We keep getting asked for a laser welder for tall work: switch cabinets, tanks and frames that stand on the floor and have their seams at chest to head height. I'd like us to build a three-axis platform fibre laser welder for that, 120 a year. Parts get wheeled in behind the machine, so the head has to pull back to let them in. From the machine's back edge it should cover 250 mm of depth and 700 mm of width, at 1.3 to 1.65 m above the floor. It must come back to the same seam within 0.1 mm, and traverse at 400 mm/s sideways and 200 mm/s up and down. Allow 10 kg at the head mount, and the head must not drop when the power goes. The operator also wants a flat bench at the front for preparing jigs, with M6 holes at 50 mm for the clamps they already own, good for 150 kg.

The laser is the water-cooled 1.5 kW source we already buy: 553 x 483 x 147 mm, 32 kg, and it goes inside. Its fibre must never bend tighter than 100 mm radius. The rack chiller stands alongside on its own cord. Customers have single-phase 230 V and can spare 7 kW. Ceilings are 2.6 m, and machine plus chiller has to stay under 500 kg for the tail lift. It's a Class 4 beam in a dusty shop, so it runs in the customer's screened area and has to stop with their door switch.

I want to build it for about €22,000, laser and chiller included. We're a sheet-metal and machining shop. Our own mill takes long pieces but is less than a metre deep, and anything bigger goes out for milling, which I'll pay for once per machine.

The designer's answer:

**What the seam height asks for**

1. The brief's box is 700 x 250 x 350 mm, but it starts at the machine's back edge and 1.3 m up. The worst case is the head fully out with 10 kg on it, so stiffness far from the supports matters more than strength.

2. The bench stays low, at 650 mm, for preparing jigs. With the slides straight on it the focus would reach only 783 to 1,183 mm. Two posts lift them by 500 mm, to 1,283 to 1,683 mm. Raising the whole bench instead would put its top at 1,150 mm, too high to load.

**Stacking the axes: X, then Z, then a ram**

3. Y is a ram: its carriage stands still and the 880 mm body travels. A fixed Y beam would hang over the part all the time. The ram draws the head body back to 44 mm inside the table's edge. Of its 400 mm travel, 80 mm is spent over the table and 320 mm reaches past it.

4. Z is the opposite, with a fixed body and a moving carriage. A travelling Z body with the ram at its foot would, at the top, reach 1,800 + 932 = 2,732 mm, through a 2.6 m ceiling.

5. The ram lies on its side, so its 135 mm width stands upright. Its second moment is about 4.5 x 10⁶ mm⁴. Fully out, 10 kg bends it 98 x 530³ / (3 x 69,000 x 4.5 x 10⁶) = 0.016 mm.

6. Each post is 120 x 120 x 5 mm steel tube. Ram and payload tip the X carriage with about 70 N m. If one post takes it all, its top turns 70,000 x 467 / (210,000 x 5.1 x 10⁶) = 0.00003 rad, or 0.02 mm at the beam. The two cross tubes under it give more: 70,000 / 110 = 636 N, up on one and down on the other, sags each 0.23 mm if its ends are hinged, or 2.3 mm down at the beam and, with Z up, over 4 mm outward. How far the welded ends and the table cut that has to be worked out; if too little, the tubes need props under the posts. The caps reach toward each other on gussets, leaving 290 mm of the X base unsupported between them.

**Drives**

7. Ball screws move all three axes. A rack with a 40 mm pinion and a 5-arcminute reducer loses 0.03 mm in the reducer alone, a third of the 0.1 mm allowed, before tooth play. The screws couple straight to 3,000 rpm servos.

8. Force needed against rated thrust, reaching traverse speed in 0.1 s, with estimated masses that include the payload:
   - X: 65 kg x 4 m/s² = 260 N; 2.39 N m on a 10 mm lead gives 1,350 N.
   - Z: 37 kg x (9.81 + 2) = 437 N; 1.27 N m on a 5 mm lead gives 1,435 N.
   - Y: 25 kg x 4 m/s² = 100 N; 1.27 N m on a 10 mm lead gives 718 N.

   The rest spins up screws and rotors. A ball screw runs backwards under load, so Z has a spring-applied brake.

9. Whirl limits the long X screw. With a core of about 17 mm and 920 mm free at the ends of travel, it may turn 15.1 x 10⁷ x 17 / 920² = 3,030 rpm. The brief's 400 mm/s needs 2,400.

10. X and Z run on 20 mm rails, Y on 15 mm. The ram hangs beside the X carriage, which adds about 55 N m along the rails. At rest an X block then carries about 70 / 0.108 / 2 + 55 / 0.084 / 2 + 640 / 4 = 810 N, against a static rating of about 28 kN; the rails are chosen for stiffness.

**Slides we can afford**

11. The cost aim decides the slide bodies. X and Z share one 6063 extrusion, 170 mm wide, cut to 1,110 and 790 mm: 228 m a year from one die. They also share carriage, end plate, bearing block and nut housing. Y takes a lighter 135 mm profile because Z must lift it.

12. Only rail seats, datum edges and ends are milled, in one set-up. Pins put motor, bearings and nut on one line. Each screw has an angular-contact pair at the motor end and floats at the other. A rigid cover keeps spatter off.

13. The column is milled 6061 plate, bolted together, so it needs no casting pattern.

**Table and cabinet**

14. The table is 15 mm of 6061 and weighs 51 kg. In steel it would weigh 148 kg, taking the estimated 420 kg total to 517, over the limit. With 1,500 N in the middle of its widest bay (418 mm) it sags about 0.2 mm between the tubes, and these sag up to 750 x 1,076³ / (48 x 210,000 x 150,000) = 0.6 mm more. Its 250 clamp holes are blind, because it is also the cabinet's roof.

15. Welding warps the frame, so the seven tubes under the table are faced together afterwards. That is the one milling job sent out. The table is milled in-house, each half in its own set-up.

16. Skins, doors and drawer are laser-cut and folded sheet, needing no tools of their own. The machine stands on four levelling feet. Wind them up by more than 3 mm and it rolls on castors.

**Fibre, cables and stopping**

17. Motor and encoder cables rise inside the left post; those of Z and Y go on through drag chains. The fibre, water, gas and head leads share a 40 mm sleeve over two saddles of 100 mm radius, so the fibre cannot bend tighter there.

18. The stop button and the customer's door switch feed a two-channel safety relay. It cuts the laser at once, lets the drives brake, then after 0.1 s removes their torque and drops the Z brake. Reset and program start sit in a start box outside the screens; at the bench, whoever pressed them would stand before the ram's motor. The box has a stop of its own, comes with the machine and is hung where all of the inside can be seen. Its lead plugs in at the rear, the door switch is wired to it, and the controller takes a start from there alone. The bench keeps two push buttons and the stop.

**Bought**

Laser, chiller, welding head, servos and drives, ball screws, guides, bearings, chains, controller, PC, screens, pendant, start box, switchgear, castors and feet.

**Making**

- Frame and posts: sawn S235, welded, then faced; each post cap is faced to height from its own foot.
- Skins: DC01, laser cut, folded, edges brushed, powder coated.
- Slide bodies and covers: extruded, sawn, machined.
- Carriages, plates and housings: milled 6061.

**Assembly**

1. Weld the frame and skins, face the table seat, coat.
2. Fit castors and feet; slide in the backplate, laser and PC from behind.
3. Fit drawer and buttons, then bolt the table down with eleven M8.
4. Pin and bolt on the posts, then the X slide.
5. Add the column and Z slide; hang the bench-built ram on Z.
6. Fit chains, head, masts and screens; pull cables and fibre; close the rear panel.

For service, the rear panel unscrews, the side doors open with a key, and each slide's cover draws out lengthways once four screws are out, the ram's after the lamp on the head.

**Check against the brief**

- Seam area: met; 800 mm wide, 320 mm past the table, focus 1,283 to 1,683 mm high.
- Head pulls back: met for the head body, missed for its hoses and the fibre's loop, as below.
- Return within 0.1 mm: to be tested; the guides, the X base's twist and the tubes under the posts add to the sag above. The X screw also grows 920 x 0.0000115 = 0.011 mm per degree, so the test must run from cold to warm.
- Traverse: met by calculation, 400 and 200 mm/s. X's motor could give 500, but the screw has almost no whirl margin there, so that speed is to be tested.
- 10 kg at the head: met on thrust and ram bending.
- Head stays up without power: brake fitted; it must hold 37 x 9.81 x 5 / 6,283 = 0.29 N m, which the order has to state, and its small drop while gripping is to be tested.
- Bench: met; M6 at 50 mm. 150 kg on the middle of one tube gives 1,500 x 1,076 / 4 / 6,000 = 67 MPa, against 235, and up to 1.2 mm of sag.
- Laser inside: met; its 553 x 483 mm lies in 879 x 747 mm beside the backplate.
- Fibre radius: met on the saddles; the free loops are to be tested at all ends of travel.
- 7 kW: missed at full load. Laser 22 A and drives 8 A make 6.9 kW, and the small loads use up the rest. The chiller's own cord comes on top. So the controller must be set to allow no traverse moves while the beam is on; the laser leaves 7,000 - 22 x 230 = 1,940 W for all else, and whether the chiller fits into that has to be worked out. If it doesn't, the laser's output must be capped.
- Height: met; the Z chain's loop peaks at about 2.31 m.
- Under 500 kg: met by estimate, 420 kg; to be weighed.
- Door switch: provided for by a socket at the rear; stopping is to be tested.
- Dusty shop: missed in the cabinet, whose vents and fans have no filters. They need mats, and the cooling has to be worked out with them.
- €22,000: not costed; bought parts, sent-out milling and our own hours have to be added up before release. The shared profile, folded skins and bolted column serve it.

Weak spots: with the head drawn back, its hoses stand about 20 mm past the table and the fibre's loop hangs some 300 mm behind it, about 1.8 m up with Z near mid-height, and lower when Z is down. So Z must be raised before parts are wheeled in under it, and they can't be lowered by crane. To clear the way, the sleeve must leave both the head and the column's saddle over the ram, and elbows must turn the hoses up close to the head, with the wobble motor's lead tied to them; the free lengths then have to be worked out afresh for the fibre's 100 mm radius and for clearance to the drag chains. The drawn-back ram also puts its motor 72 mm in front of the table at face height, another reason to keep people outside the screens while it runs. Safe jogging from the pendant is missed: an open door stops it altogether, and a shut one leaves the laser live. The pendant needs an enabling switch that allows only slow jogging, with the laser locked off. How that switch bridges the door contact for the drives alone, and what holds their speed down, has to be worked out, since their safety input can only remove torque. The model has neither this switch nor the new run of sleeve and hoses; both, the chiller's share of the 7 kW, the stiffness under the posts, the cabinet's filters and cooling, and the costing hold up release. The start box is missing from the model and its parts list too, and has to be added.

design.py (build123d, millimetres) builds the pieces and their assembly, and ends with product, the parts list, where each made piece names the folder of its shop programs. Its other words: bodies: what moves as one, the first standing still; joins: how the copies of a body hold; joints: a tree, each at 0 in the pose drawn; couples: gears, screws, belts and cables; cables: drawn only; order: each copy with the way it comes from, and how far; show: about six seconds of the product at work; beside: lies by the product; carries: the load of its use; yearly: how many are made in a year; spec: the ratings, loads, sizes and flows of such a product; drives: what moves each axis; tools: tool points with their payload. Part 1 of 5:

FILE: design.py
"""Three-axis platform fibre laser welder: X on two posts, Z on the X carriage, a Y ram on the Z carriage."""
import math
from collections import defaultdict
from functools import cache
from types import SimpleNamespace as Sizes

from build123d import *


# ---------------------------------------------------------------- table and frame
TABLE_W, TABLE_Y, TABLE_T, TABLE_Z = 1200, (-500, 550), 15, 650
GRID, GRID_COLUMNS, GRID_ROWS, GRID_FRONT = 50, 21, 12, -430
GRID_THREAD = 9  # blind, with 2 mm left under the drill's point: the table is the cabinet's roof
EDGE_BREAK, BRUSHED = 0.3, 0.2  # edges that a hand meets: milled, or brushed on pieces too large for the tumbler
TOP_W, TOP_H, TOP_WALL, TUBE_R = 60, 40, 4, 6  # tubes under the table
FACING = 1  # the top of the frame, and foot and cap of each post, are faced after welding
TOP_INSET = 32  # table edge to the middle of the tubes and their screws
CROSS_Y = (-50, 260, 370)  # two cross tubes lie under the posts
LEG, LEG_WALL = 50, 3  # legs and sills
CABINET_W, CABINET_Y, CABINET_Z, SKIN = 1160, (-350, 400), 85, 1.5
FLOOR_T = 3
PAD_X, PAD_W, PAD_T, PAD_INSET = (365, 565), 90, 10, 5
FOOT_X, CASTOR_X, CASTOR_HOLES = 538, 420, 58

FRAME_TOP = TABLE_Z - TABLE_T
FRAME_UNDER = FRAME_TOP + FACING - TOP_H
TOP_Z, TOP_SEAT, SEAT_WALL = FRAME_UNDER + TOP_H / 2, TOP_H / 2 - FACING, TOP_WALL - FACING  # the top tubes' middle, their faced seat above it, and its wall
SILL_TOP = CABINET_Z + LEG
FLOOR_Z = SILL_TOP + FLOOR_T
RING_X = TABLE_W / 2 - TOP_INSET
RING_Y = (TABLE_Y[0] + TOP_INSET, TABLE_Y[1] - TOP_INSET)
INNER_X = CABINET_W / 2 - SKIN
INNER_Y = (CABINET_Y[0] + SKIN, CABINET_Y[1] - SKIN)
FOOT_OFFSET = SKIN + LEG / 2 - PAD_INSET - PAD_W / 2  # the stud rises into the middle of the sill

# ---------------------------------------------------------------- skins, drawer, buttons, doors
VENT, VENT_PITCH, VENT_COLUMNS, VENT_ROWS, VENT_Z, VENT_FIELDS = (28, 2.5), (33.5, 5.8), 9, 15, 145, (-358, 0, 358)
APRON_T, APRON_Z = 2, 535
DRAWER_X, DRAWER_W, DRAWER_Z, DRAWER_T, DRAWER_PULL = -178, 670, (536, 602), 15, 250
TRAY_W, TRAY_D, TRAY_Z, TRAY_ENTRY = 610, 320, (541, 586), 18
SLIDE_T, SLIDE_H, SLIDE_L, SLIDE_Y, SLIDE_Z = 13, 35, 300, -495, 565
SLIDE_HOLES, RUNNER_HOLES = (30, 270), (60, 240)
HANGER_T, HANGER_L = 4, 470
DRAWER_GAP = TRAY_W / 2 + SLIDE_T + HANGER_T + 1
BUTTON_X, BUTTON_PITCH, BUTTON_Z, BUTTON_HOLE = 275, 50, 558, 22.3  # IEC 60947-5-1 mounting hole
BUTTONS = (0, 1, 4)  # places in the row: two push buttons and, set apart, the stop
STOP_H = 46  # the mushroom stands out of the recess by more than its stroke
USB_X, USB_WINDOW, USB_HOLES = 228, (9, 16), 28
BOX_X, BOX_Y, BOX_Z, BOX_RIM, BOX_T = (200, 524), -458, 523, 14, 3
DOOR_W, DOOR_Z, DOOR_T, DOOR_OPEN = 470, (105, 590), 15, 30
HINGE_Y, HINGE_GAP, HINGE_SPAN = 222, 7, 340
DOORWAY_Y, DOORWAY_Z = (-235, 195), (140, 572)
LATCH_INSET, LATCH_WINDOW, LATCH_HOLES, LATCH_SPINDLE, LATCH_LOCK = 40, (24, 92), 108, 25, -33
STIFFENER_AT, STIFFENER_W, STIFFENER_H, STIFFENER_L = 200, 40, 12, 425
ENTRY_D, SIDE_ENTRY, FRONT_ENTRY = 30, (-277, 500), (400, 560)  # cable entries
HOSE_ENTRY_D, HOSE_ENTRY_Z, TUBE_ENTRY = 34, (198, 265), (300, 200)  # the chiller's lines enter before and behind the left door
ISOLATOR_AT, ISOLATOR_HOLES = (290, 555), 48  # on the right side, as high as the cabinet goes
DOOR_H = DOOR_Z[1] - DOOR_Z[0]
HINGE_X = CABINET_W / 2 + 1 + DOOR_T
LATCH_Y = -HINGE_GAP - DOOR_W + LATCH_INSET

# ---------------------------------------------------------------- inside the cabinet
LASER, LASER_AT, LASER_LUGS = (550, 440, 147), (-55, -60), (440, 464)
SHELF, SHELF_T = (560, 500, 25), 2.5
BACKPLATE_X, BACKPLATE_Y, BACKPLATE_T, BACKPLATE_FLANGE = 303, (-240, 340), 2.5, 30
BACKPLATE_GAP, CLEAT_W, CLEAT_DROP, CLEAT_PLAY = 5, 24, 19, 6  # slotted cleats bridge the gap under the welded cross tubes
UPPER_ROW, RAIL_Z, RAIL_Y, RAIL_L = 480, 250, 50, 540
DRIVE, DRIVE_Y = (150, 45, 150), {"X": 300, "Z": 240, "Y": 180}  # depth, width, height
CONTROLLER, CONTROLLER_Y = (70, 110, 150), 80
FILTER, FILTER_Y = (55, 55, 110), -195
BOARD, BOARD_HOLES, BOARD_Y, STANDOFF = (120, 80, 1.6), (112, 72), -65, 10
BOARD_TERMINALS = (-45, -31, -13, 13, 29, 44)  # supply, lamp, gas valve, brake, controller, Z drive
PC, PC_AT, PC_LUGS = (200, 130, 65), (-150, 270), (220, 90)
FAN, FAN_HOLES, FAN_X, FAN_Z = 120, 105, (-350, -150), 380
GRILLE_SLOT, GRILLE_PITCH, GRILLE_D = 6, 10, 112
MAINS_AT, MAINS_HOLE, INTERLOCK_AT, INTERLOCK_HOLE = (475, 185), 25.5, (475, 320), 16.5
EARTH_PLATE, EARTH_FLOOR, EARTH_REAR = (BACKPLATE_Y[1] - 30, FLOOR_Z + 30), (400, 320), (420, 230)  # earth studs
EARTH_TABLE, EARTH_DOOR = (490, 180), -150
VALVE_AT, REGULATOR_AT, GAS_HOLES, GAS_INLET = (0, 330), (100, 330), 30, 13

# ---------------------------------------------------------------- posts
POST, POST_WALL, POST_R, POST_X, POST_Y, POST_TOP = 120, 5, 10, (-310, 390), 320, 1150
POST_FOOT, POST_BOLTS, POST_HOLE = (200, 140, 14), (176, 90), (6, 1028)
POST_DOWELS = 160
CAP_X, CAP_T = (-120, 205), 19
GUSSET, GUSSET_Y = (135, 50, 10), 42
DUCT_D, DUCT_Z = 40, 1095  # cable way through table and post
POST_L = POST_TOP - CAP_T - TABLE_Z - POST_FOOT[2]

# ---------------------------------------------------------------- slides: u along from the motor, v across, w up from the base
MOTOR_PLATE_T, END_PLATE_T, COVER_T, FLOOR_W, WEB, SLAB, DATUM = 10, 12, 2.5, 6, 4, 10, 2
SLOT_MOUTH, SLOT_LIP, SLOT_W, SLOT_D = 4.4, 2, 7.4, 7.6  # T-slot for M4 nuts
COVER_LIP = 10  # solid edges carry a hand that leans on the cover
NIP, END_FLOAT = 0.6, 1  # the fixed pair stands proud of its block even if it is 0.5 narrow, and the screw has room to grow
LOCK_THREAD, RELIEF = (47, 59), 2  # the thread's relief runs on under the inner ring, so the lock nut always reaches it
GROOVE, SIDE_GROOVE = (2, 0.8), 10
RAIL_PITCH, RAIL_END, RAIL_START = 60, 20, 86
BLOCK_U, BLOCK_WING, BLOCK_R = (60, 86), 12, 5.5  # fixed bearing block
RETAINER_T, HOUSING_L, HOUSING_BOLTS, NUT_FLANGE, NUT_L = 4, 46, 28, 10, 52
FLOAT = Sizes(bore=10, outer=26, width=8, ring=15, seat=25.98)  # bearing 6000, pressed into N7; the screw floats in its bore
COVER_BOLTS, BASE_BOLTS, HOUSING_SEAT = 50, 44, 8
BUFFER_SPAN, BUFFER_STUD, NOTCH_R = 28, 10, 9  # two buffers at each end meet the carriage's deck between its ears
FLAG, FLAG_HOLES, FLAG_RISE = (20, 60, 3), 10, 8
EAR_HOLES, EAR_HOLE_RISE = (-25, 25, 55), 20
DOWEL = (6, 16)  # ISO 2338 m6, in H7 holes that are blind on both sides
PIN = (5, 12)  # the same; they put motor, bearings and nut of a slide on one line
DATUM_PIN_HOLE = 4.98  # reamed under size: only its press holds a pin beside the guide blocks
DIAMOND = Sizes(press=0.02, play=0.03, land=0.2, waist=0.8)  # the second pin of each pair: shank over size, head under size, land and waist in diameters
SENSOR, SPLITTER_U, HOME_OFFSET, OVERRUN = (28, 8, 12), 40, 70, 2
WIDE = Sizes(  # size 170: HGR20 rails, DIN 69051 nut of size 20, bearings 7002
    name="170", half=85, wall=68, lip=5, seat=40, channel=32, axis=34, slot=29, grooves=(40, 66), rail_v=54,
    deck=70, neck=79, crown=86, crown_v=52, top=100, ear=(77, 95), length=196, deck_l=138, bolt=8, bolt_u=84, block_u=42, end_v=(43, 68), stud=6,
    cover=(55, 74), cover_w=(81, 85, 92), stem=26, tower=42, housing=30, housing_v=24, retainer=16,
    guide=Sizes(rail=20, high=17.5, m=5, hole=6, sink=8.5, width=44, length=77.5, steel=50.5, holes=(36, 32), thread=6, screw=10, seat=4.5),
    nut=Sizes(screw=20, body=36, flange=58, flats=44, circle=47, m=6), fixed=Sizes(name="7002", bore=15, outer=32, width=9, ring=20))
SLIM = Sizes(  # size 135: HGR15 rails, DIN 69051 nut of size 16, bearings 7001
    name="135", half=67.5, wall=52, lip=4, seat=26, channel=26, axis=32, slot=16, grooves=(28, 48), rail_v=44,
    deck=54, neck=62, crown=68, crown_v=40, top=85, ear=(63, 77), length=150, deck_l=150, bolt=6, bolt_u=60, block_u=40, end_v=(37, 54), stud=4,
    cover=(42, 60), cover_w=(64, 67, 74), stem=20, tower=33, housing=25, housing_v=20, retainer=14.5,
    guide=Sizes(rail=15, high=15, m=4, hole=4.5, sink=5.3, width=34, length=61.4, steel=39.4, holes=(26, 26), thread=5, screw=8, seat=4),
    nut=Sizes(screw=16, body=28, flange=48, flats=40, circle=38, m=5), fixed=Sizes(name="7001", bore=12, outer=28, width=8, ring=17))
SERVO_750 = Sizes(watts=750, flange=80, pilot=70, circle=90, shaft=19, shaft_l=35, body=72, m=6, rated=2.39, peak=7.16, kg=1.6)
SERVO_400 = Sizes(watts=400, flange=60, pilot=50, circle=70, shaft=14, shaft_l=30, body=68, m=5, rated=1.27, peak=3.82, kg=0.8)
ENCODER_L, BRAKE_L, PLUG_H, SERVO_RPM, SCREW_EFFICIENCY = 24, 28, 14, 3000, 0.9
# Past its limit switch X runs 16 free, Z 12 and Y 13; from full speed the drives stop them in 6, 3 and 5.
# Should that fail, the buffers take the 21, 8 and 8 J in 6, 5 and 4 of the 12, 10 and 20 that are left before metal meets.
AXES = {
    "X": Sizes(size=WIDE, length=1110, lead=10, motor=SERVO_750, brake=False, journal=12, at=618, travel=(-420, 380), side=1, buffer=(20, 25)),
    "Z": Sizes(size=WIDE, length=790, lead=5, motor=SERVO_400, brake=True, journal=12, at=432, travel=(-160, 240), side=-1, buffer=(20, 35)),
    "Y": Sizes(size=SLIM, length=880, lead=10, motor=SERVO_400, brake=False, journal=10, at=770, travel=(-400, 0), side=-1, buffer=(16, 20)),
}
BUFFERS = {"X": "Buffer", "Z": "Z buffer", "Y": "Y buffer"}
X_START, CAP_BOLTS = -455, (-40, 170)
Z_BASE_BOLTS = (50, 150, 260, 340)  # above the column foot

# ---------------------------------------------------------------- column, adapter plates, head
COLUMN_FOOT = (200, 190, 20)
UPRIGHT_T, UPRIGHT_H, UPRIGHT_BOLTS = 12, 405, (-50, 0, 50)
RIB_W, RIB_T, RIB_CHAMFER, RIB_HOLE, RIB_FIRST, RIB_PITCH, RIB_HOLES, RIB_BOLTS = 34, 15, 10, 18, 74, 62.5, 6, (10, 26)
ADAPTER_T, ADAPTER_Y, ADAPTER_H, ADAPTER_BOLTS_Y, ADAPTER_BOLTS_Z = 20, (-180, 100), 190, (-130, 35), 85
Y_CARRIAGE = -20  # from the column's middle
HEAD_PLATE_X, HEAD_PLATE_T, HEAD_PLATE_H = (-38, 70), 12, 90  # from the ram's underside
HEAD_BOLTS_X, HEAD_BOLTS_Z, HEAD_SPARE_Z, RAM_BOLTS = (-29, -13), 32, 13, (44, 40)
FIBRE_X, BEAM_X, BEAM_Y, NOZZLE_Z, GAS_Z = -6, 39, 36, -102, -15
FOCAL, STAND_OFF = 200, 15  # the focus lies in the core of the nozzle's gas jet; the beam is 1.2 across in its 8 mm mouth
LAMP_AT, LAMP_ARM = (66, -20), 34
NIPPLE_X, NIPPLE_Z = 17, (172, 186)  # water elbows of the fibre plug
PLUG_TOP, FIBRE_R, FIBRE_TURN, GUARD_ANGLE = 215, 120, 20, 22  # the fibre leaves the head on the radius of the saddles

COLUMN_X = X_START + AXES["X"].at
COLUMN_Z = POST_TOP + WIDE.top + COLUMN_FOOT[2]
Z_BACK = 180
Z_START = COLUMN_Z + END_PLATE_T + AXES["Z"].length
RAM_Z = Z_START - AXES["Z"].at
ADAPTER_X = Z_BACK - WIDE.top - ADAPTER_T
RAM_X = ADAPTER_X - ADAPTER_T - SLIM.top
Y_START = POST_Y + Y_CARRIAGE - AXES["Y"].at
HEAD_Y = Y_START + AXES["Y"].length + END_PLATE_T + HEAD_PLATE_T
FOCUS_Z = NOZZLE_Z - STAND_OFF
LENS_Z = FOCUS_Z + FOCAL - (BEAM_X - FIBRE_X)  # the focus lens lies under the collimator, ahead of both mirrors

# ---------------------------------------------------------------- drag chains and their carriers
CHAIN_H, CHAIN_W, CHAIN_PITCH, CHAIN_BOLTS = 35, 65, 50, (15, 35)
CHAIN_LINKS = {"X": (18, 4, 8), "Z": (17, 4, 5), "Y": (16, 5, 4)}  # links in the tray, hinges in the bend, links back
CHAIN_Y, X_CHAIN_AT, Z_CHAIN_Z, Y_CHAIN_Y = 182, (-325, 1087), 1325, -460
CARRIER_T, CARRIER_Y, CARRIER_LIP = 3, 143, 16
X_TRAY_X, X_TRAY_BACK, X_TRAY_BOLTS, X_TRAY_BOLT_Z = (-340, 467), 30, 30, 1104
X_BRACKET_X, X_BRACKET_H = (175, 230), 43
TROUGH_Z, TROUGH_FLANGE, TROUGH_TAIL, TROUGH_BOLTS = (1274, 2052), 42, 26, (1295, 1660, 2030)
Y_TRAY_T, Y_TRAY_W, Y_TRAY_Y, Y_TRAY_BOLTS = 2, 74, (-478, 305), (-200, 40, 280)
ARM_T, ARM_BOLTS, ARM_REACH, ARM_TIP, ARM_KNEE, ARM_FLANGE = 4, (50, 80), 78, 16, (15, 1830), 25

# ---------------------------------------------------------------- masts, screens, pendant, chiller
POLE_D, POLE_WALL, POLE_FOOT, POLE_FOOT_T, POLE_BOLTS, POLE_VENT = 35, 3, 62, 12, 46, 14
MAST_AT, MAST_SEAM, MAST_TOP, MAST_TURN, KNOB_Z = (548, -185), 1503, 1603, 110, 1486
INNER_D, INNER_WALL, INNER_L, KNOB_BOSS = 28, 2, 450, (12, 8)  # the mast's sliding tube, and the nut of its knob
SADDLE_L, SADDLE_W, SADDLE_T, SADDLE_SIDE, SADDLE_H, SADDLE_EAR = 120, 50, 2, 22, 55, (38, 52, 10)
BED_R, BED_RISE, BED_ANGLE = 100, 12, 66
POLE_SEAT, POLE_AXIS, POLE_SEAT_Z = (18, 44, 25), 25, (210, 375)
COLUMN_POLE_Z, COLUMN_POLE_WALL = (1455, 2245), 2
GLAND_AT, GLAND_BOLTS, GLAND_BORE, SLEEVE_D = (500, -310), 48, 44, 40
SCREEN_POLE_AT, SCREEN_POLE_TOP, ARM_L, SCREEN_TILT, VESA = (-560, 30), 1202, 150, 20, 75
BALL_LOCK, COLLAR_LOCKS = (-1.5, 20), ((32, -12), (32, 12))  # screws across the slits of a screen's ball head and collar
MONITOR = Sizes(size=(380, 315, 45), view=(340, 272), swing=16, yaw=12, z=1037)
CAMERA_MONITOR = Sizes(size=(222, 172, 33), view=(180, 135), swing=-3, yaw=24, z=782)
HOOK_X, HOOK_W, HOOK_Z, HOOK_T, HOOK_BOLTS = -561, 24, (560, 628), 2.5, 11
HOOK_TONGUE, HOOK_LIP, HOOK_OFFSET = 26, 13, -5  # the lip rises behind a bridge in the pendant's back
WHEEL_AT, KEY_AT, SELECTORS_AT, PILOT_AT = (0, -14), (5, -50), ((-9, -71), (-9, -109)), (-20, -90)
CORD_R, CORD_ANGLES, CORD_TURNS = 560, (-24, 10), 54
MAINS_PLUG_AT = (900, -50, 40)
CHILLER, CHILLER_AT = (430, 670, 390), (-1410, -282, 110)

# ---------------------------------------------------------------- standards
PITCH = {3: 0.5, 4: 0.7, 5: 0.8, 6: 1, 8: 1.25, 10: 1.5, 16: 2}  # ISO 261
CLEARANCE = {3: 3.4, 4: 4.5, 5: 5.5, 6: 6.6, 8: 9, 10: 11}  # ISO 273
RIVET_NUT = {5: (7, 13), 8: (11, 17)}  # hole, length as set
CLINCH_NUT = {3: (4.2, 6.3, 1.5), 4: (5.4, 7.9, 2), 5: (6.4, 8.7, 2)}  # hole, body, height
COUNTERBORE = {4: 8, 5: 9.5, 6: 11, 8: 15}
CAP_HEAD = {3: (5.5, 2.5), 4: (7, 3), 5: (8.5, 4), 6: (10, 5), 8: (13, 6), 10: (16, 8)}  # ISO 4762: head, key
BUTTON_HEAD = {3: (5.7, 2), 4: (7.6, 2.5), 5: (9.5, 3), 6: (10.5, 4), 8: (14, 5)}  # ISO 7380: head, key

RIGHT, BACK, UP = Vector(1, 0, 0), Vector(0, 1, 0), Vector(0, 0, 1)
LEFT, FRONT, DOWN = -RIGHT, -BACK, -UP
CUT, SIDES = Mode.SUBTRACT, (-1, 1)


# ================================================================ features
def four(a, b=None):
    """The corners of a rectangle a x b about the origin."""
    return [(i * a / 2, j * (b or a) / 2) for i in SIDES for j in SIDES]


def about(middle, width):
    return middle - width / 2, middle + width / 2


def mid(span):
    return (span[0] + span[1]) / 2


def mirrored(half):
    """A whole outline from its right half."""
    return half + [(-p[0], *p[1:]) for p in reversed(half)]


def block(x, y, z, mode=Mode.ADD):
    """A box between limits; a single number is a width about zero."""
    spans = [s if isinstance(s, tuple) else about(0, s) for s in (x, y, z)]
    with Locations(tuple(mid(s) for s in spans)):
        Box(*(abs(s[1] - s[0]) for s in spans), mode=mode)


def rods(points, way, d, length, mode=Mode.ADD):
    with Locations(*(Plane(p, z_dir=way).location for p in points)):
        Cylinder(d / 2, length, align=(Align.CENTER, Align.CENTER, Align.MIN), mode=mode)


def bores(points, way, d, depth):
    rods(points, way, d, depth, CUT)


def tapped(points, way, m, depth):
    """Blind threads, drilled three pitches deeper."""
    bores(points, way, m, depth)
    bores(points, way, round(m - PITCH[m], 1), depth + 3 * PITCH[m])


def screw_holes(points, way, m, depth, sink=0):
    """Clearance holes, counterbored if sink is given."""
    bores(points, way, CLEARANCE[m], depth)
    if sink:
        bores(points, way, COUNTERBORE[m], sink)


def mouths(points, way, d, size):
    """Chamfers at the mouths of holes."""
    with Locations(*(Plane(p, z_dir=way).location for p in points)):
        Cone(d / 2 + size, d / 2, size, align=(Align.CENTER, Align.CENTER, Align.MIN), mode=CUT)


def seats(points, way, d, depth, lead_in=0.5):
    """Fitting bores with a lead-in chamfer."""
    bores(points, way, d, depth)
    mouths(points, way, d, lead_in)


def rivet_holes(points, way, m, wall):
    """Countersunk holes for flush rivet nuts."""
    seats(points, way, RIVET_NUT[m][0], wall)


def clinch_holes(points, way, m, t):
    bores(points, way, CLINCH_NUT[m][0], t)


def outline(corners):
    """A sketch through corners (a, b), or (a, b, radius) where rounded."""
    with BuildSketch() as sketch:
        Polygon(*(c[:2] for c in corners), align=None)
        for r in sorted({c[2] for c in corners if len(c) == 3}):
            fillet([v for v in sketch.vertices() if any(c[2:] == (r,) and math.dist(c[:2], (v.X, v.Y)) < 1e-4 for c in corners)], r)
    return sketch.sketch


def rounded(a, b, r):
    """The corners of a rectangle between limits, with radius r."""
    a, b = (s if isinstance(s, tuple) else about(0, s) for s in (a, b))
    return [(a[0], b[0], r), (a[1], b[0], r), (a[1], b[1], r), (a[0], b[1], r)]


def octagon(across, corner):
    h = across / 2
    return mirrored([(h - corner, -h), (h, corner - h), (h, h - corner), (h - corner, h)])


def hexagon(flats):
    return [(flats / math.sqrt(3) * math.cos(k * math.pi / 3), flats / math.sqrt(3) * math.sin(k * math.pi / 3)) for k in range(6)]


def prism(along, span, corners, mode=Mode.ADD):
    """An outline extruded along x (corners in y, z), y (x, z) or z (x, y)."""
    plane, way = {"x": (Plane.YZ, RIGHT), "y": (Plane.XZ, BACK), "z": (Plane.XY, UP)}[along]
    low, high = sorted(span if isinstance(span, tuple) else about(0, span))
    sketch = outline(corners) if isinstance(corners, list) else corners
    extrude(Pos(way * low) * (plane * sketch), amount=high - low, dir=way, mode=mode)


def turned(profile, start=(0, 0, 0), way=UP, mode=Mode.ADD):
    """A profile of (radius, height) revolved about the line from start along way."""
    revolve(Plane(start, z_dir=way).location * (Plane.XZ * outline(profile)), Axis(start, way), mode=mode)


def fold(a, b, out, way, leg, t):
    """A square bend (inside radius t) and its flange along the outer corner a to b; the sheet runs toward out and ends 2 t short."""
    with BuildSketch(Plane(a, x_dir=out, z_dir=out.cross(way))) as section:
        with BuildLine():
            CenterArc((-2 * t, 2 * t), 2 * t, 270, 90)
            Polyline((0, 2 * t), (0, leg), (-t, leg), (-t, 2 * t))
            CenterArc((-2 * t, 2 * t), t, 270, 90)
            Line((-2 * t, t), (-2 * t, 0))
        make_face()
    run = Vector(b) - Vector(a)
    extrude(section.sketch, amount=run.length, dir=run.normalized())


def break_cut_edges(sheet, t, size):
    """Chamfers both rims of each cut face of a sheet t thick; a size of 0 leaves it as the laser does."""
    across = lambda edge: abs(edge.length - t) < 1e-4
    if size:
        chamfer([e for face in sheet.faces() if any(map(across, face.edges())) for e in face.edges() if not across(e)], size)


def box_tube(along, span, a, b, wall, r=TUBE_R):
    prism(along, span, rounded(a, b, r))
    prism(along, span, rounded(a - 2 * wall, b - 2 * wall, r - wall), CUT)


def chain_pivots(axis):
    """The hinges of a drag chain as (along, above its tray)."""
    straight, bend, back = CHAIN_LINKS[axis]
    pivots = [(0, CHAIN_H / 2)]
    for angle in [0] * straight + [math.pi * k / bend for k in range(1, bend)] + [math.pi] * back:
        pivots.append((pivots[-1][0] + CHAIN_PITCH * math.cos(angle), pivots[-1][1] + CHAIN_PITCH * math.sin(angle)))
    return pivots


def fibre_arc(angle):
    """A point of the fibre's bend above the collimator, and its heading there."""
    a, toward = math.radians(angle), BACK.rotate(Axis.Z, -FIBRE_TURN)
    return UP * (PLUG_TOP + FIBRE_R * math.sin(a)) + toward * FIBRE_R * (1 - math.cos(a)), UP * math.cos(a) + toward * math.sin(a)


def chain_end(axis):
    """Where the last link begins, and the height of its underside."""
    along, high = chain_pivots(axis)[-1]
    return along, high - CHAIN_H / 2


# ================================================================ hole patterns that two pieces share
TABLE_SCREWS = [(x, y) for x in (-RING_X, 0, RING_X) for y in (*RING_Y, CROSS_Y[2])] + [(s * RING_X, CROSS_Y[0]) for s in SIDES]
REAR_SCREW_Z = (SILL_TOP + 50, mid((SILL_TOP, FRAME_UNDER)), FRAME_UNDER - 50)
REAR_SCREWS = [(s * (INNER_X - LEG / 2), z) for s in SIDES for z in REAR_SCREW_Z]
BUTTON_PLATE_SCREWS = [(x, z) for x in (BOX_X[0] + 12, mid(BOX_X), BOX_X[1] - 12) for z in (BOX_Z + 6, FRAME_UNDER - 8)]
HOOK_SCREWS = [(x, HOOK_Z[1] - 8) for x in about(HOOK_X, HOOK_BOLTS)]
BACKPLATE_SCREWS = [(BACKPLATE_X - 18, y) for y in CROSS_Y[:2]]
CLEAT_SCREWS = [(y, FRAME_UNDER - CLEAT_DROP) for _, y in BACKPLATE_SCREWS]
LASER_SCREWS = [(LASER_AT[0] + x, LASER_AT[1] + y) for x, y in four(*LASER_LUGS)]
ISOLATOR_SCREWS = [(ISOLATOR_AT[0] + y, ISOLATOR_AT[1] + z) for y, z in four(ISOLATOR_HOLES)]
TABLE_DOWELS = [(x, POST_Y) for post in POST_X for x in about(post, POST_DOWELS)]
CAP_DOWELS = [(x + s * mid(CAP_BOLTS) - X_START, 0, FLOOR_W) for x, s in zip(POST_X, (1, -1))]
PC_SCREWS = [(PC_AT[0] + x, PC_AT[1] + y) for x, y in four(*PC_LUGS)]
CASE_SCREWS = [(y, UPPER_ROW + s * (case[2] / 2 + 7)) for y, case in [*((y, DRIVE) for y in DRIVE_Y.values()), (CONTROLLER_Y, CONTROLLER), (FILTER_Y, FILTER)] for s in SIDES]
RAIL_SCREWS = [(RAIL_Y + s * (RAIL_L / 2 - 10), RAIL_Z) for s in SIDES]
BOARD_POSTS = four(*BOARD_HOLES) + [(0, y) for y in about(0, BOARD_HOLES[1])]
BOARD_SCREWS = [(BOARD_Y + y, UPPER_ROW + z) for y, z in BOARD_POSTS]
VALVE_SCREWS, REGULATOR_SCREWS = ([(x, z + s * GAS_HOLES / 2) for s in SIDES] for x, z in (VALVE_AT, REGULATOR_AT))
REAR_UNIT_SCREWS = [(x + a, FAN_Z + b) for x in FAN_X for a, b in four(FAN_HOLES)] + VALVE_SCREWS
ADAPTER_SCREWS = [(y, s * ADAPTER_BOLTS_Z) for y in ADAPTER_BOLTS_Y for s in SIDES]
HEAD_SCREWS = [(x, s * HEAD_BOLTS_Z) for x in HEAD_BOLTS_X for s in SIDES]
RIB_SCREW_Z = [RIB_FIRST + RIB_PITCH * (k - 0.5) for k in (0, 2, 4, 5)]
RIB_Y = WIDE.half - RIB_T / 2
FOOT_SCREWS = [(UPRIGHT_T / 2, y) for y in UPRIGHT_BOLTS] + [(UPRIGHT_T + x, s * RIB_Y) for x in RIB_BOLTS for s in SIDES]


def rail_holes(axis):
    count = (AXES[axis].length - RAIL_START - 2 * RAIL_END) // RAIL_PITCH + 1
    return [mid((RAIL_START, AXES[axis].length)) + RAIL_PITCH * (k - (count - 1) / 2) for k in range(count)]


def base_screws(axis):
    along = {"X": [x + s * b - X_START for x, s in zip(POST_X, (1, -1)) for b in CAP_BOLTS], "Z": [Z_START - COLUMN_Z - z for z in Z_BASE_BOLTS], "Y": []}[axis]
    return [(u, s * BASE_BOLTS / 2, FLOOR_W) for u in along for s in SIDES]


def low_end_screws(m, u):
    return [(u, s * m.end_v[0], SLAB / 2) for s in SIDES]


def high_end_screws(m, u):
    """Four M5 take the pull of a blow on the end plate's buffers."""
    return [(u, s * v, m.seat - SLAB / 2) for v in m.end_v for s in SIDES]


def motor_plate_screws(m, u):
    return low_end_screws(m, u) + high_end_screws(m, u)[:2]


def end_pins(m, u):
    return [(u, s * mid(m.end_v), m.seat - SLAB / 2) for s in SIDES]


def bearing_block_pins(m, w):
    return [(mid(BLOCK_U), s * (m.rail_v + m.guide.rail / 2 - PIN[0]), w) for s in SIDES]


def housing_pins(m, w):
    return [(0, s * m.housing_v, w) for s in SIDES]


def datum_pins(m, w):
    """The blocks of the datum rail lie against these two."""
    return [(s * m.block_u, m.rail_v - (m.guide.width + PIN[0]) / 2, w) for s in SIDES]


def buffer_studs(m, u):
    return [(u, v, mid((m.deck, m.crown))) for v in about(0, BUFFER_SPAN)]


def bearing_block_screws(m, w):
    return [(mid(BLOCK_U) + u, v, w) for u, v in four(13, 2 * m.rail_v)]


def retainer_screws(m, u):
    return [(u, v, m.axis + w) for v, w in four(2 * m.retainer)]


def nut_screws(m, u):
    return [(u, v, m.axis + w) for v, w in four(m.nut.circle / math.sqrt(2))]


def motor_screws(a, u):
    return [(u, v, a.size.axis + w) for v, w in four(a.motor.circle / math.sqrt(2))]


def guide_screws(m, w):
    return [(u + a, v + b, w) for u, v in four(2 * m.block_u, 2 * m.rail_v) for a, b in four(*m.guide.holes)]


def housing_screws(m, w):
    return [(u, v, w) for u, v in four(HOUSING_BOLTS, 2 * m.housing_v)]


def ear_screws(m):
    return four(2 * m.bolt_u, 2 * mid(m.ear))


def ear_dowels(m):
    return [(0, s * mid(m.ear)) for s in SIDES]


def cover_screws(u, w):
    return [(u, s * COVER_BOLTS / 2, w) for s in SIDES]


# ================================================================ made pieces: frame
def top_tube(along, span):
    """A tube under the table, its top faced flat."""
    box_tube(along, span, TOP_W, TOP_H, TOP_WALL)
    block(TABLE_W, TABLE_Y, (TOP_SEAT, TOP_H), CUT)


@cache
def make_long_top_tube():
    with BuildPart() as tube:
        top_tube("x", TABLE_W - 4 * APRON_T)
        rivet_holes([(x, 0, TOP_SEAT) for x in (-RING_X, 0, RING_X)], DOWN, 8, SEAT_WALL)
        bores([(x, -TOP_W / 2, z - TOP_Z) for x, z in HOOK_SCREWS], BACK, 3, TOP_WALL)
    return tube.part


@cache
def make_side_top_tube():
    with BuildPart() as tube:
        top_tube("y", (RING_Y[0] + TOP_W / 2, RING_Y[1] - TOP_W / 2))
        rivet_holes([(0, y, TOP_SEAT) for y in CROSS_Y[::2]], DOWN, 8, SEAT_WALL)
    return tube.part


@cache
def make_cross_tube():
    with BuildPart() as tube:
        top_tube("x", 2 * RING_X - TOP_W)
        rivet_holes([(0, 0, TOP_SEAT)], DOWN, 8, SEAT_WALL)
        rivet_holes([(BACKPLATE_SCREWS[0][0], 0, -TOP_H / 2)], UP, 5, TOP_WALL)
    return tube.part


@cache
def make_leg():
    with BuildPart() as tube:
        box_tube("z", (0, FRAME_UNDER - SILL_TOP), LEG, LEG, LEG_WALL)
        rivet_holes([(0, LEG / 2, z - SILL_TOP) for z in REAR_SCREW_Z], FRONT, 5, LEG_WALL)
    return tube.part


@cache
def make_long_sill():
    with BuildPart() as tube:
        box_tube("x", 2 * INNER_X, LEG, LEG, LEG_WALL)
        bores([(s * FOOT_X, 0, -LEG / 2) for s in SIDES], UP, 18, LEG_WALL)  # room for the M16 studs
    return tube.part


@cache
def make_short_sill():
    with BuildPart() as tube:
        box_tube("y", (INNER_Y[0] + LEG, INNER_Y[1] - LEG), LEG, LEG, LEG_WALL)
        bores([(0, mid(INNER_Y), -LEG / 2)], UP, 7, LEG_WALL)  # vent for welding
    return tube.part


@cache
def make_corner_plate():
    with BuildPart() as plate:
        prism("z", PAD_T, rounded((PAD_X[0] - CASTOR_X, PAD_X[1] - CASTOR_X), PAD_W, 3))
        bores([(x, y, PAD_T / 2) for x, y in four(CASTOR_HOLES)], DOWN, 6, PAD_T)
        bores([(FOOT_X - CASTOR_X, FOOT_OFFSET, PAD_T / 2)], DOWN, 16, PAD_T)
    return plate.part


@cache
def make_floor():
    x, notch = INNER_X - LEG / 2, INNER_X - LEG - 6
    (y0, y1), (n0, n1) = ((INNER_Y[0] + inset, INNER_Y[1] - inset) for inset in (LEG / 2, LEG + 6))
    with BuildPart() as sheet:
        prism("z", (0, FLOOR_T), mirrored([(notch, y0), (notch, n0, 3), (x, n0), (x, n1), (notch, n1, 3), (notch, y1)]))
        clinch_holes([(x, y, 0) for x, y in (*BACKPLATE_SCREWS, *PC_SCREWS, EARTH_FLOOR)], UP, 5, FLOOR_T)
    return sheet.part


@cache
def make_laser_shelf():
    length, width, high = SHELF
    with BuildPart() as sheet:
        block(length, width - 4 * SHELF_T, (high - SHELF_T, high))
        for s in SIDES:
            fold((-length / 2, s * width / 2, high), (length / 2, s * width / 2, high), BACK * s, DOWN, high, SHELF_T)
        prism("z", (0, high), rounded(length - 160, width - 160, 20), CUT)
        clinch_holes([(x, y, high) for x, y in four(*LASER_LUGS)], DOWN, 5, SHELF_T)
    return sheet.part


@cache
def make_backplate():
    t, (y0, y1), top = BACKPLATE_T, BACKPLATE_Y, FRAME_UNDER - BACKPLATE_GAP
    with BuildPart() as sheet:
        block((-t, 0), BACKPLATE_Y, (FLOOR_Z + 2 * t, top - 2 * t))
        for x, z, out, way in ((0, FLOOR_Z, DOWN, LEFT), (-t, top, UP, RIGHT)):
            fold((x, y0, z), (x, y1, z), out, way, BACKPLATE_FLANGE, t)
        screw_holes([(x - BACKPLATE_X, y, FLOOR_Z) for x, y in BACKPLATE_SCREWS], UP, 5, t)
        clinch_holes([(0, y, z) for y, z in CASE_SCREWS + RAIL_SCREWS], LEFT, 4, t)
        clinch_holes([(0, y, z) for y, z in BOARD_SCREWS], LEFT, 3, t)
        clinch_holes([(0, y, z) for y, z in (EARTH_PLATE, *CLEAT_SCREWS)], LEFT, 5, t)
    return sheet.part


@cache
def make_backplate_cleat():
    t, leg, slot = BACKPLATE_T, BACKPLATE_FLANGE, SlotCenterToCenter(CLEAT_PLAY, CLEARANCE[5])
    with BuildPart() as cleat:
        block((-t, 0), CLEAT_W, (-leg, -2 * t))
        fold((0, -CLEAT_W / 2, 0), (0, CLEAT_W / 2, 0), UP, LEFT, leg, t)
        prism("x", (-t, 0), Pos(0, -CLEAT_DROP) * Rot(0, 0, 90) * slot, CUT)
        prism("z", (-t, 0), Pos(BACKPLATE_SCREWS[0][0] - BACKPLATE_X + t, 0) * Rot(0, 0, 90) * slot, CUT)
    return cleat.part


# ================================================================ made pieces: skins
@cache
def make_front_panel(edge=BRUSHED):
    half, tab = CABINET_W / 2, RING_X - TOP_W / 2 - 1
    slots = [(field + VENT_PITCH[0] * (k - (VENT_COLUMNS - 1 - row % 2) / 2), VENT_Z + VENT_PITCH[1] * row)
             for field in VENT_FIELDS for row in range(VENT_ROWS) for k in range(VENT_COLUMNS - row % 2)]
    with BuildPart() as vent:
        with BuildSketch(Plane.XZ):
            SlotOverall(*VENT)
        extrude(amount=-SKIN)
        if edge:
            with BuildSketch(Plane.XZ):
                SlotOverall(*(size + 2 * edge for size in VENT))
            extrude(amount=-edge, taper=45)
    with BuildPart() as panel:
        prism("y", (0, SKIN), mirrored([(half, CABINET_Z), (half, FRAME_UNDER), (tab, FRAME_UNDER), (tab, FRAME_TOP - 2)]))
        prism("y", (0, SKIN), rounded(about(DRAWER_X, 2 * DRAWER_GAP), (APRON_Z, FRAME_UNDER + 1), 1), CUT)
        bores([(FRONT_ENTRY[0], 0, FRONT_ENTRY[1])], BACK, ENTRY_D, SKIN)
        break_cut_edges(panel, SKIN, edge)
        with Locations(*((x, 0, z) for x, z in slots)):
            add(vent.part, mode=CUT)
    return panel.part


@cache
def make_side_panel(side, edge=BRUSHED):
    x = -SKIN / 2
    with BuildPart() as panel:
        block(SKIN, INNER_Y, (CABINET_Z, FRAME_UNDER))
        prism("x", SKIN, rounded(DOORWAY_Y, DOORWAY_Z, 8), CUT)
        if side == "left":
            bores([(x, *SIDE_ENTRY), (x, *TUBE_ENTRY)], RIGHT, ENTRY_D, SKIN)
            bores([(x, SIDE_ENTRY[0], z) for z in HOSE_ENTRY_Z], RIGHT, HOSE_ENTRY_D, SKIN)
        else:
            bores([(x, *ISOLATOR_AT)], RIGHT, BUTTON_HOLE, SKIN)
            screw_holes([(x, y, z) for y, z in ISOLATOR_SCREWS], RIGHT, 4, SKIN)
        break_cut_edges(panel, SKIN, edge)
    return panel.part


@cache
def make_rear_panel(edge=BRUSHED):
    with BuildPart() as panel:
        with BuildSketch(Plane.XZ):
            with Locations((0, mid((CABINET_Z, FRAME_UNDER)))):
                RectangleRounded(CABINET_W, FRAME_UNDER - CABINET_Z - 2, 2)
            for k in range(-5, 6):
                with Locations(*((x, FAN_Z + k * GRILLE_PITCH) for x in FAN_X)):
                    SlotOverall(round(math.sqrt(GRILLE_D ** 2 - (2 * k * GRILLE_PITCH) ** 2)), GRILLE_SLOT, mode=CUT)
            for spot, d in ((MAINS_AT, MAINS_HOLE), (INTERLOCK_AT, INTERLOCK_HOLE), (REGULATOR_AT, GAS_INLET)):
                with Locations(spot):
                    Circle(d / 2, mode=CUT)
        extrude(amount=-SKIN)
        screw_holes([(x, 0, z) for x, z in (*REAR_SCREWS, EARTH_REAR)], BACK, 5, SKIN)
        screw_holes([(x, 0, z) for x, z in REAR_UNIT_SCREWS + REGULATOR_SCREWS], BACK, 4, SKIN)
        break_cut_edges(panel, SKIN, edge)
    return panel.part


@cache
def make_apron(edge=BRUSHED):
    t = APRON_T
    with BuildPart() as sheet:
        block(TABLE_W - 4 * t, (0, t), (APRON_Z, FRAME_TOP))
        for s in SIDES:
            fold((s * TABLE_W / 2, 0, APRON_Z), (s * TABLE_W / 2, 0, FRAME_TOP), RIGHT * s, BACK, CABINET_Y[0] - TABLE_Y[0], t)
        block(about(DRAWER_X, 2 * DRAWER_GAP), (0, t), (APRON_Z, FRAME_UNDER), CUT)
        block(BOX_X, (0, t), (APRON_Z, FRAME_UNDER), CUT)
        screw_holes([(x, 0, z) for x, z in HOOK_SCREWS], BACK, 3, t)
        break_cut_edges(sheet, t, edge)
    return sheet.part


@cache
def make_button_box(edge=BRUSHED):
    t, (x0, x1) = BOX_T, BOX_X
    with BuildPart() as sheet:
        block((x0 + t, x1 - t), (0, t), (BOX_Z, FRAME_UNDER))
        for x, out in ((x0 - t, LEFT), (x1 + t, RIGHT)):
            fold((x, t, BOX_Z), (x, t, FRAME_UNDER), out, FRONT, BOX_Y + t - TABLE_Y[0] - APRON_T, t)
        block((x0 - t, x1 + t), (TABLE_Y[0] - BOX_Y, -BOX_RIM), (BOX_Z, APRON_Z), CUT)
        prism("y", (0, t), rounded((x0 + BOX_RIM, x1 - BOX_RIM), (BOX_Z + BOX_RIM, FRAME_UNDER - BOX_RIM), 3), CUT)
        break_cut_edges(sheet, t, edge)
        bores([(x, 0, z) for x, z in BUTTON_PLATE_SCREWS], BACK, 3, t)
    return sheet.part


@cache
def make_button_plate(edge=BRUSHED):
    with BuildPart() as plate:
        prism("y", (-SKIN, 0), rounded((BOX_X[0] + 3, BOX_X[1] - 3), (BOX_Z, FRAME_UNDER - 1), 2))
        bores([(BUTTON_X + k * BUTTON_PITCH, 0, BUTTON_Z) for k in BUTTONS], FRONT, BUTTON_HOLE, SKIN)
        block(about(USB_X, USB_WINDOW[0]), (-SKIN, 0), about(BUTTON_Z, USB_WINDOW[1]), CUT)
        screw_holes([(x, 0, z) for x, z in BUTTON_PLATE_SCREWS] + [(USB_X, 0, z) for z in about(BUTTON_Z, USB_HOLES)], FRONT, 3, SKIN)
        break_cut_edges(plate, SKIN, edge)
    return plate.part


@cache
def make_door(edge=BRUSHED):
    """About its hinge line, shut, the outer face toward -x."""
    t, y0, y1, h = SKIN, -HINGE_GAP - DOOR_W, -HINGE_GAP, DOOR_H / 2
    with BuildPart() as door:
        block((0, t), (y0 + 2 * t, y1 - 2 * t), DOOR_H - 4 * t)
        for y, out in ((y0, FRONT), (y1, BACK)):
            fold((0, y, 2 * t - h), (0, y, h - 2 * t), out, RIGHT, DOOR_T, t)
        for s in SIDES:
            fold((0, y0 + 2.5 * t, s * h), (0, y1 - 2.5 * t, s * h), UP * s, RIGHT, DOOR_T, t)
        prism("x", (0, t), rounded(about(LATCH_Y, LATCH_WINDOW[0]), LATCH_WINDOW[1], 8), CUT)
        screw_holes([(0, LATCH_Y, z) for z in about(0, LATCH_HOLES)], RIGHT, 4, t)
        break_cut_edges(door.faces().group_by(Axis.X)[-1], t, edge)  # the rims of the flanges
    return door.part


@cache
def make_door_stiffener():
    t, h = SKIN, STIFFENER_L / 2
    with BuildPart() as channel:
        block((STIFFENER_H - t, STIFFENER_H), STIFFENER_W - 4 * t, STIFFENER_L)
        for s in SIDES:
            fold((STIFFENER_H, s * STIFFENER_W / 2, -h), (STIFFENER_H, s * STIFFENER_W / 2, h), BACK * s, LEFT, STIFFENER_H, t)
        clinch_holes([(STIFFENER_H, 0, EARTH_DOOR)], LEFT, 5, t)
    return channel.part


@cache
def make_drawer_front(edge=BRUSHED):
    t, w, (z0, z1) = SKIN, DRAWER_W / 2, DRAWER_Z
    with BuildPart() as pan:
        block(DRAWER_W - 4 * t, (0, t), (z0 + 2 * t, z1 - 2 * t))
        for z, out in ((z0, DOWN), (z1, UP)):
            fold((2 * t - w, 0, z), (w - 2 * t, 0, z), out, BACK, DRAWER_T, t)
        for s in SIDES:
            fold((s * w, 0, z0 + 2.5 * t), (s * w, 0, z1 - 2.5 * t), RIGHT * s, BACK, DRAWER_T, t)
        break_cut_edges(pan.faces().group_by(Axis.Y)[-1], t, edge)  # the rims of the flanges
    return pan.part


@cache
def make_drawer_tray():
    t, w, (z0, z1) = SKIN, TRAY_W / 2, TRAY_Z
    first = SLIDE_Y - (TABLE_Y[0] - DRAWER_T + SKIN)
    with BuildPart() as tray:
        block(TRAY_W - 4 * t, (0, TRAY_D - 2 * t), (z0, z0 + t))
        fold((2.5 * t - w, TRAY_D, z0), (w - 2.5 * t, TRAY_D, z0), BACK, UP, z1 - z0, t)
        for s in SIDES:
            fold((s * w, 0, z0), (s * w, TRAY_D - 2 * t, z0), RIGHT * s, UP, z1 - z0, t)
            screw_holes([(s * w, first + y, SLIDE_Z) for y in RUNNER_HOLES], LEFT * s, 4, t)
        bores([(0, TRAY_D, SLIDE_Z)], FRONT, TRAY_ENTRY, t)  # keyboard lead
    return tray.part


@cache
def make_slide_hanger():
    with BuildPart() as plate:
        block(HANGER_T, (0, HANGER_L), (TRAY_Z[0], FRAME_UNDER))
        bores([(-HANGER_T / 2, y, SLIDE_Z) for y in SLIDE_HOLES], RIGHT, 4, HANGER_T)
    return plate.part

@cache
def make_pendant_hook():
    t, (z0, z1) = HOOK_T, HOOK_Z
    with BuildPart() as hook:
        block(HOOK_W, (-t, 0), (z0 + 2 * t, z1))
        fold((-HOOK_W / 2, 0, z0), (HOOK_W / 2, 0, z0), DOWN, FRONT, HOOK_TONGUE - 2 * t, t)
        fold((-HOOK_W / 2, -HOOK_TONGUE, z0), (HOOK_W / 2, -HOOK_TONGUE, z0), FRONT, UP, HOOK_LIP, t)
        screw_holes([(x - HOOK_X, 0, z) for x, z in HOOK_SCREWS], FRONT, 3, t)
    return hook.part


# ================================================================ made pieces: table and posts
@cache
def make_table():
    grid = [(GRID * (i - GRID_COLUMNS // 2), GRID_FRONT + GRID * j) for i in range(GRID_COLUMNS) for j in range(GRID_ROWS)]
    grid = [(*p, 0) for p in grid if math.dist(p, GLAND_AT) > GLAND_BORE]
    feet = [(x + a, y + b) for x, y in (MAST_AT, SCREEN_POLE_AT) for a, b in four(POLE_BOLTS)]
    with BuildPart() as table:
        prism("z", (-TABLE_T, 0), rounded(TABLE_W, TABLE_Y, 4))
        chamfer(table.faces().filter_by(Axis.Z).edges(), EDGE_BREAK)
        tapped(grid, DOWN, 6, GRID_THREAD)
        mouths(grid, DOWN, 6, EDGE_BREAK)
        bores([(*p, 0) for p in feet], DOWN, 6, TABLE_T)
        screw_holes([(x, y, 0) for x, y in TABLE_SCREWS], DOWN, 8, TABLE_T, sink=9)
        mouths([(x, y, 0) for x, y in TABLE_SCREWS], DOWN, COUNTERBORE[8], EDGE_BREAK)
        bores([(x + a, POST_Y + b, 0) for x in POST_X for a, b in four(*POST_BOLTS)], DOWN, 10, TABLE_T)
        bores([(GLAND_AT[0] + a, GLAND_AT[1] + b, 0) for a, b in four(GLAND_BOLTS)], DOWN, 5, TABLE_T)
        seats([(x, y, 0) for x, y in TABLE_DOWELS], DOWN, DOWEL[0], DOWEL[1] / 2)
        tapped([(*EARTH_TABLE, -TABLE_T)], UP, 5, 10)
        bores([(*GLAND_AT, 0)], DOWN, GLAND_BORE, TABLE_T)
        bores([(POST_X[0], POST_Y, 0)], DOWN, DUCT_D, TABLE_T)
    return table.part


@cache
def make_post():
    z0 = TABLE_Z + POST_FOOT[2]
    with BuildPart() as post:
        box_tube("z", (0, POST_L), POST, POST, POST_WALL, POST_R)
        bores([(-POST / 2, 0, DUCT_Z - z0)], RIGHT, DUCT_D + 6, POST_WALL)
        for s in SIDES:
            bores([(x, s * POST / 2, X_TRAY_BOLT_Z - z0) for x in about(0, X_TRAY_BOLTS)], FRONT * s, 5, POST_WALL)
            bores([(0, s * POST / 2, POST_HOLE[1] - z0)], FRONT * s, POST_HOLE[0], POST_WALL)
    return post.part


@cache
def make_post_foot():
    with BuildPart() as plate:
        prism("z", (0, POST_FOOT[2]), rounded(*POST_FOOT[:2], 3))
        screw_holes([(x, y, 0) for x, y in four(*POST_BOLTS)], UP, 10, POST_FOOT[2])
        seats([(x, 0, 0) for x in about(0, POST_DOWELS)], UP, DOWEL[0], DOWEL[1] / 2 + 2)
        bores([(0, 0, 0)], UP, DUCT_D + 10, POST_FOOT[2])
    return plate.part


@cache
def make_post_cap():
    with BuildPart() as plate:
        prism("z", (-CAP_T, 0), rounded(CAP_X, POST_FOOT[1], 3))
        chamfer(plate.faces().filter_by(Axis.Z).edges(), EDGE_BREAK)
        tapped([(x, y, 0) for x in CAP_BOLTS for y in about(0, BASE_BOLTS)], DOWN, 8, 12)
        seats([(mid(CAP_BOLTS), 0, 0)], DOWN, DOWEL[0], DOWEL[1] - FLOOR_W)
    return plate.part


@cache
def make_post_gusset():
    length, high, t = GUSSET
    with BuildPart() as gusset:
        prism("y", t, [(6, 0), (length, 0), (length, -8), (8, -high), (0, -high), (0, -6)])
    return gusset.part


# ================================================================ made pieces: slides
def base_section(m, stock=0):
    """Outline and voids of a slide's extrusion; stock is left on the rail seats for milling."""
    h, datum = m.half, m.rail_v + m.guide.rail / 2
    grooves = [p for v in m.grooves for p in ((v - GROOVE[0] / 2, 0), (v, GROOVE[1]), (v + GROOVE[0] / 2, 0))]
    slot = [(h, -SLOT_MOUTH / 2), (h - SLOT_LIP, -SLOT_MOUTH / 2), (h - SLOT_LIP, -SLOT_W / 2), (h - SLOT_D, -SLOT_W / 2)]
    slot = [(v, m.slot + w) for v, w in slot] + [(v, m.slot - w) for v, w in reversed(slot)]
    line = m.wall - SIDE_GROOVE
    slot += [(h, line - GROOVE[0] / 2), (h - GROOVE[1], line), (h, line + GROOVE[0] / 2)]
    half = [*grooves, (h, 0, 1), *slot, (h, m.wall, 1), (h - m.lip, m.wall, 1), (h - m.lip, m.seat + DATUM, 1), (datum, m.seat + DATUM),
            (datum, m.seat + stock), (m.channel, m.seat + stock), (m.channel, FLOOR_W, 1)]
    v0, boss, v1, top = m.channel + WEB, m.channel + 16, h - SLOT_D - 3, m.seat - SLAB
    void = [(v0, SLAB, 2), (boss, SLAB, 2), (boss, WEB, 2), (v1, WEB, 2), (v1, top, 2), (v0, top, 2)]
    return mirrored(half), [void, [(-v, w, r) for v, w, r in reversed(void)]]


def cover_section(m):
    (flat, half), (edge, knee, top), t = m.cover, m.cover_w, COVER_T
    return mirrored([(flat - 0.5, top - t), (half - COVER_LIP, knee + 0.5), (half - COVER_LIP, edge, 0.5), (half, edge, 0.5), (half, knee, 1), (flat, top)])


def under_cover(m, play=0):
    """The shoulder of a plate that the cover slides over."""
    return [(m.half, m.wall, 2), (m.cover[0] - 7, m.cover_w[2] - COVER_T - play, 2)]


@cache
def make_base(axis):
    a, m = AXES[axis], AXES[axis].size
    section, voids = base_section(m)
    with BuildPart() as base:
        prism("x", (0, a.length), section)
        for void in voids:
            prism("x", (0, a.length), void, CUT)
        bores([(u, s * m.rail_v, m.seat) for u in rail_holes(axis) for s in SIDES] + bearing_block_screws(m, m.seat), DOWN, m.guide.m, SLAB)
        seats(bearing_block_pins(m, m.seat), DOWN, PIN[0], PIN[1] / 2)
        tapped(motor_plate_screws(m, 0), RIGHT, 4, 12)
        tapped(low_end_screws(m, a.length), LEFT, 4, 12)
        tapped(high_end_screws(m, a.length), LEFT, 5, 12)
        for u, way in ((0, RIGHT), (a.length, LEFT)):
            seats(end_pins(m, u), way, PIN[0], PIN[1] / 2)
        if axis == "X":
            seats(CAP_DOWELS, DOWN, DOWEL[0], FLOOR_W)
        if base_screws(axis):
            screw_holes(base_screws(axis), DOWN, 8, FLOOR_W)
    return base.part


@cache
def make_cover(axis):
    a, m = AXES[axis], AXES[axis].size
    with BuildPart() as cover:
        prism("x", (0.5, a.length + END_PLATE_T), cover_section(m))
        chamfer(cover.faces().filter_by(Axis.X).edges(), BRUSHED)
        for u in (mid(BLOCK_U), a.length + END_PLATE_T / 2):
            screw_holes(cover_screws(u, m.cover_w[2]), DOWN, 4, COVER_T)
    return cover.part


@cache
def make_motor_plate(axis):
    a, m, t = AXES[axis], AXES[axis].size, MOTOR_PLATE_T
    low = m.axis - a.motor.flange / 2
    foot = [(a.motor.flange / 2, low), (m.half, 0)] if low < 0 else [(m.half, 0, 2)]
    flush = [(m.half, m.wall, 2), (m.cover[1], m.cover_w[1], 2), (m.cover[0], m.cover_w[2], 2)]
    with BuildPart() as plate:
        prism("x", (-t, 0), mirrored(foot + (under_cover(m, 0.5) if axis == "Z" else flush)))  # the Z cover draws out upward
        seats([(-t, 0, m.axis)], RIGHT, a.motor.pilot, t)
        bores(motor_screws(a, -t), RIGHT, a.motor.m, t)
        screw_holes(motor_plate_screws(m, -t), RIGHT, 4, t, sink=4.5)
        seats(end_pins(m, 0), LEFT, PIN[0], PIN[1] / 2 + 1)
    return plate.part


@cache
def make_end_plate(axis):
    m, t = AXES[axis].size, END_PLATE_T
    top, (edge, crest) = m.cover_w[2] - COVER_T, under_cover(m)
    step = [(m.ear[0] - 2, m.wall, NOTCH_R)] * (m.deck_l < m.length)  # the carriage's ears overrun it
    with BuildPart() as plate:
        prism("x", (0, t), mirrored([(m.half, 0, 2), edge, *step, crest]))
        seats([(0, 0, m.axis)], RIGHT, FLOAT.seat, FLOAT.width)
        bores([(0, 0, m.axis)], RIGHT, FLOAT.outer - 5, FLOAT.width + 1.5)
        screw_holes(low_end_screws(m, t), LEFT, 4, t, sink=6.5)
        screw_holes(high_end_screws(m, t), LEFT, 5, t, sink=6.5)
        seats(end_pins(m, 0), RIGHT, PIN[0], PIN[1] / 2 + 1)
        bores(buffer_studs(m, 0), RIGHT, m.stud, t)
        tapped(cover_screws(t / 2, top), DOWN, 4, 9)
        if m is SLIM:
            bores([(0, v, m.axis + w) for v, w in four(*RAM_BOLTS)], RIGHT, 5, t)  # head bracket
    return plate.part


@cache
def make_bearing_block(axis):
    m, u0, u1 = AXES[axis].size, BLOCK_U[0] + NIP, BLOCK_U[1]
    top, wing, tip = m.cover_w[2] - COVER_T, m.seat + BLOCK_WING, m.rail_v + m.guide.rail / 2 - 0.5
    with BuildPart() as housing:
        prism("x", (u0, u1), mirrored([(m.stem, FLOOR_W + 4, 2), (m.stem, m.seat, BLOCK_R), (tip, m.seat), (tip, wing), (m.tower, wing, BLOCK_R), (m.tower, top, 2)]))
        seats([(u0, 0, m.axis)], RIGHT, m.fixed.outer, 2 * m.fixed.width - NIP)
        bores([(u0, 0, m.axis)], RIGHT, m.fixed.outer - 6, u1 - u0)
        tapped(retainer_screws(m, u0), RIGHT, 4, 10)
        screw_holes(bearing_block_screws(m, wing), DOWN, m.guide.m, BLOCK_WING)
        seats(bearing_block_pins(m, wing), DOWN, PIN[0], BLOCK_WING)
        tapped(buffer_studs(m, u1), LEFT, m.stud, BUFFER_STUD + 2)
        tapped(cover_screws(mid(BLOCK_U), top), DOWN, 4, 9)
    return housing.part


@cache
def make_bearing_retainer(axis):
    m, u = AXES[axis].size, BLOCK_U[0]
    across = 2 * m.retainer + 13
    with BuildPart() as plate:
        prism("x", (u - RETAINER_T, u), rounded(across, about(m.axis, across), 5))
        bores([(u, 0, m.axis)], LEFT, m.fixed.outer - 4, RETAINER_T)
        screw_holes(retainer_screws(m, u), LEFT, 4, RETAINER_T)
    return plate.part


@cache
def make_nut_housing(axis):
    m, u = AXES[axis].size, -HOUSING_L / 2
    with BuildPart() as housing:
        prism("x", HOUSING_L, rounded(2 * m.housing, (m.axis - m.nut.flats / 2, m.deck), 1))
        seats([(u, 0, m.axis)], RIGHT, m.nut.body, HOUSING_L)
        tapped(nut_screws(m, u), RIGHT, m.nut.m, 12)
        tapped(housing_screws(m, m.deck), DOWN, 5, 10)
        seats(housing_pins(m, m.deck), DOWN, PIN[0], PIN[1] / 2)
    return housing.part
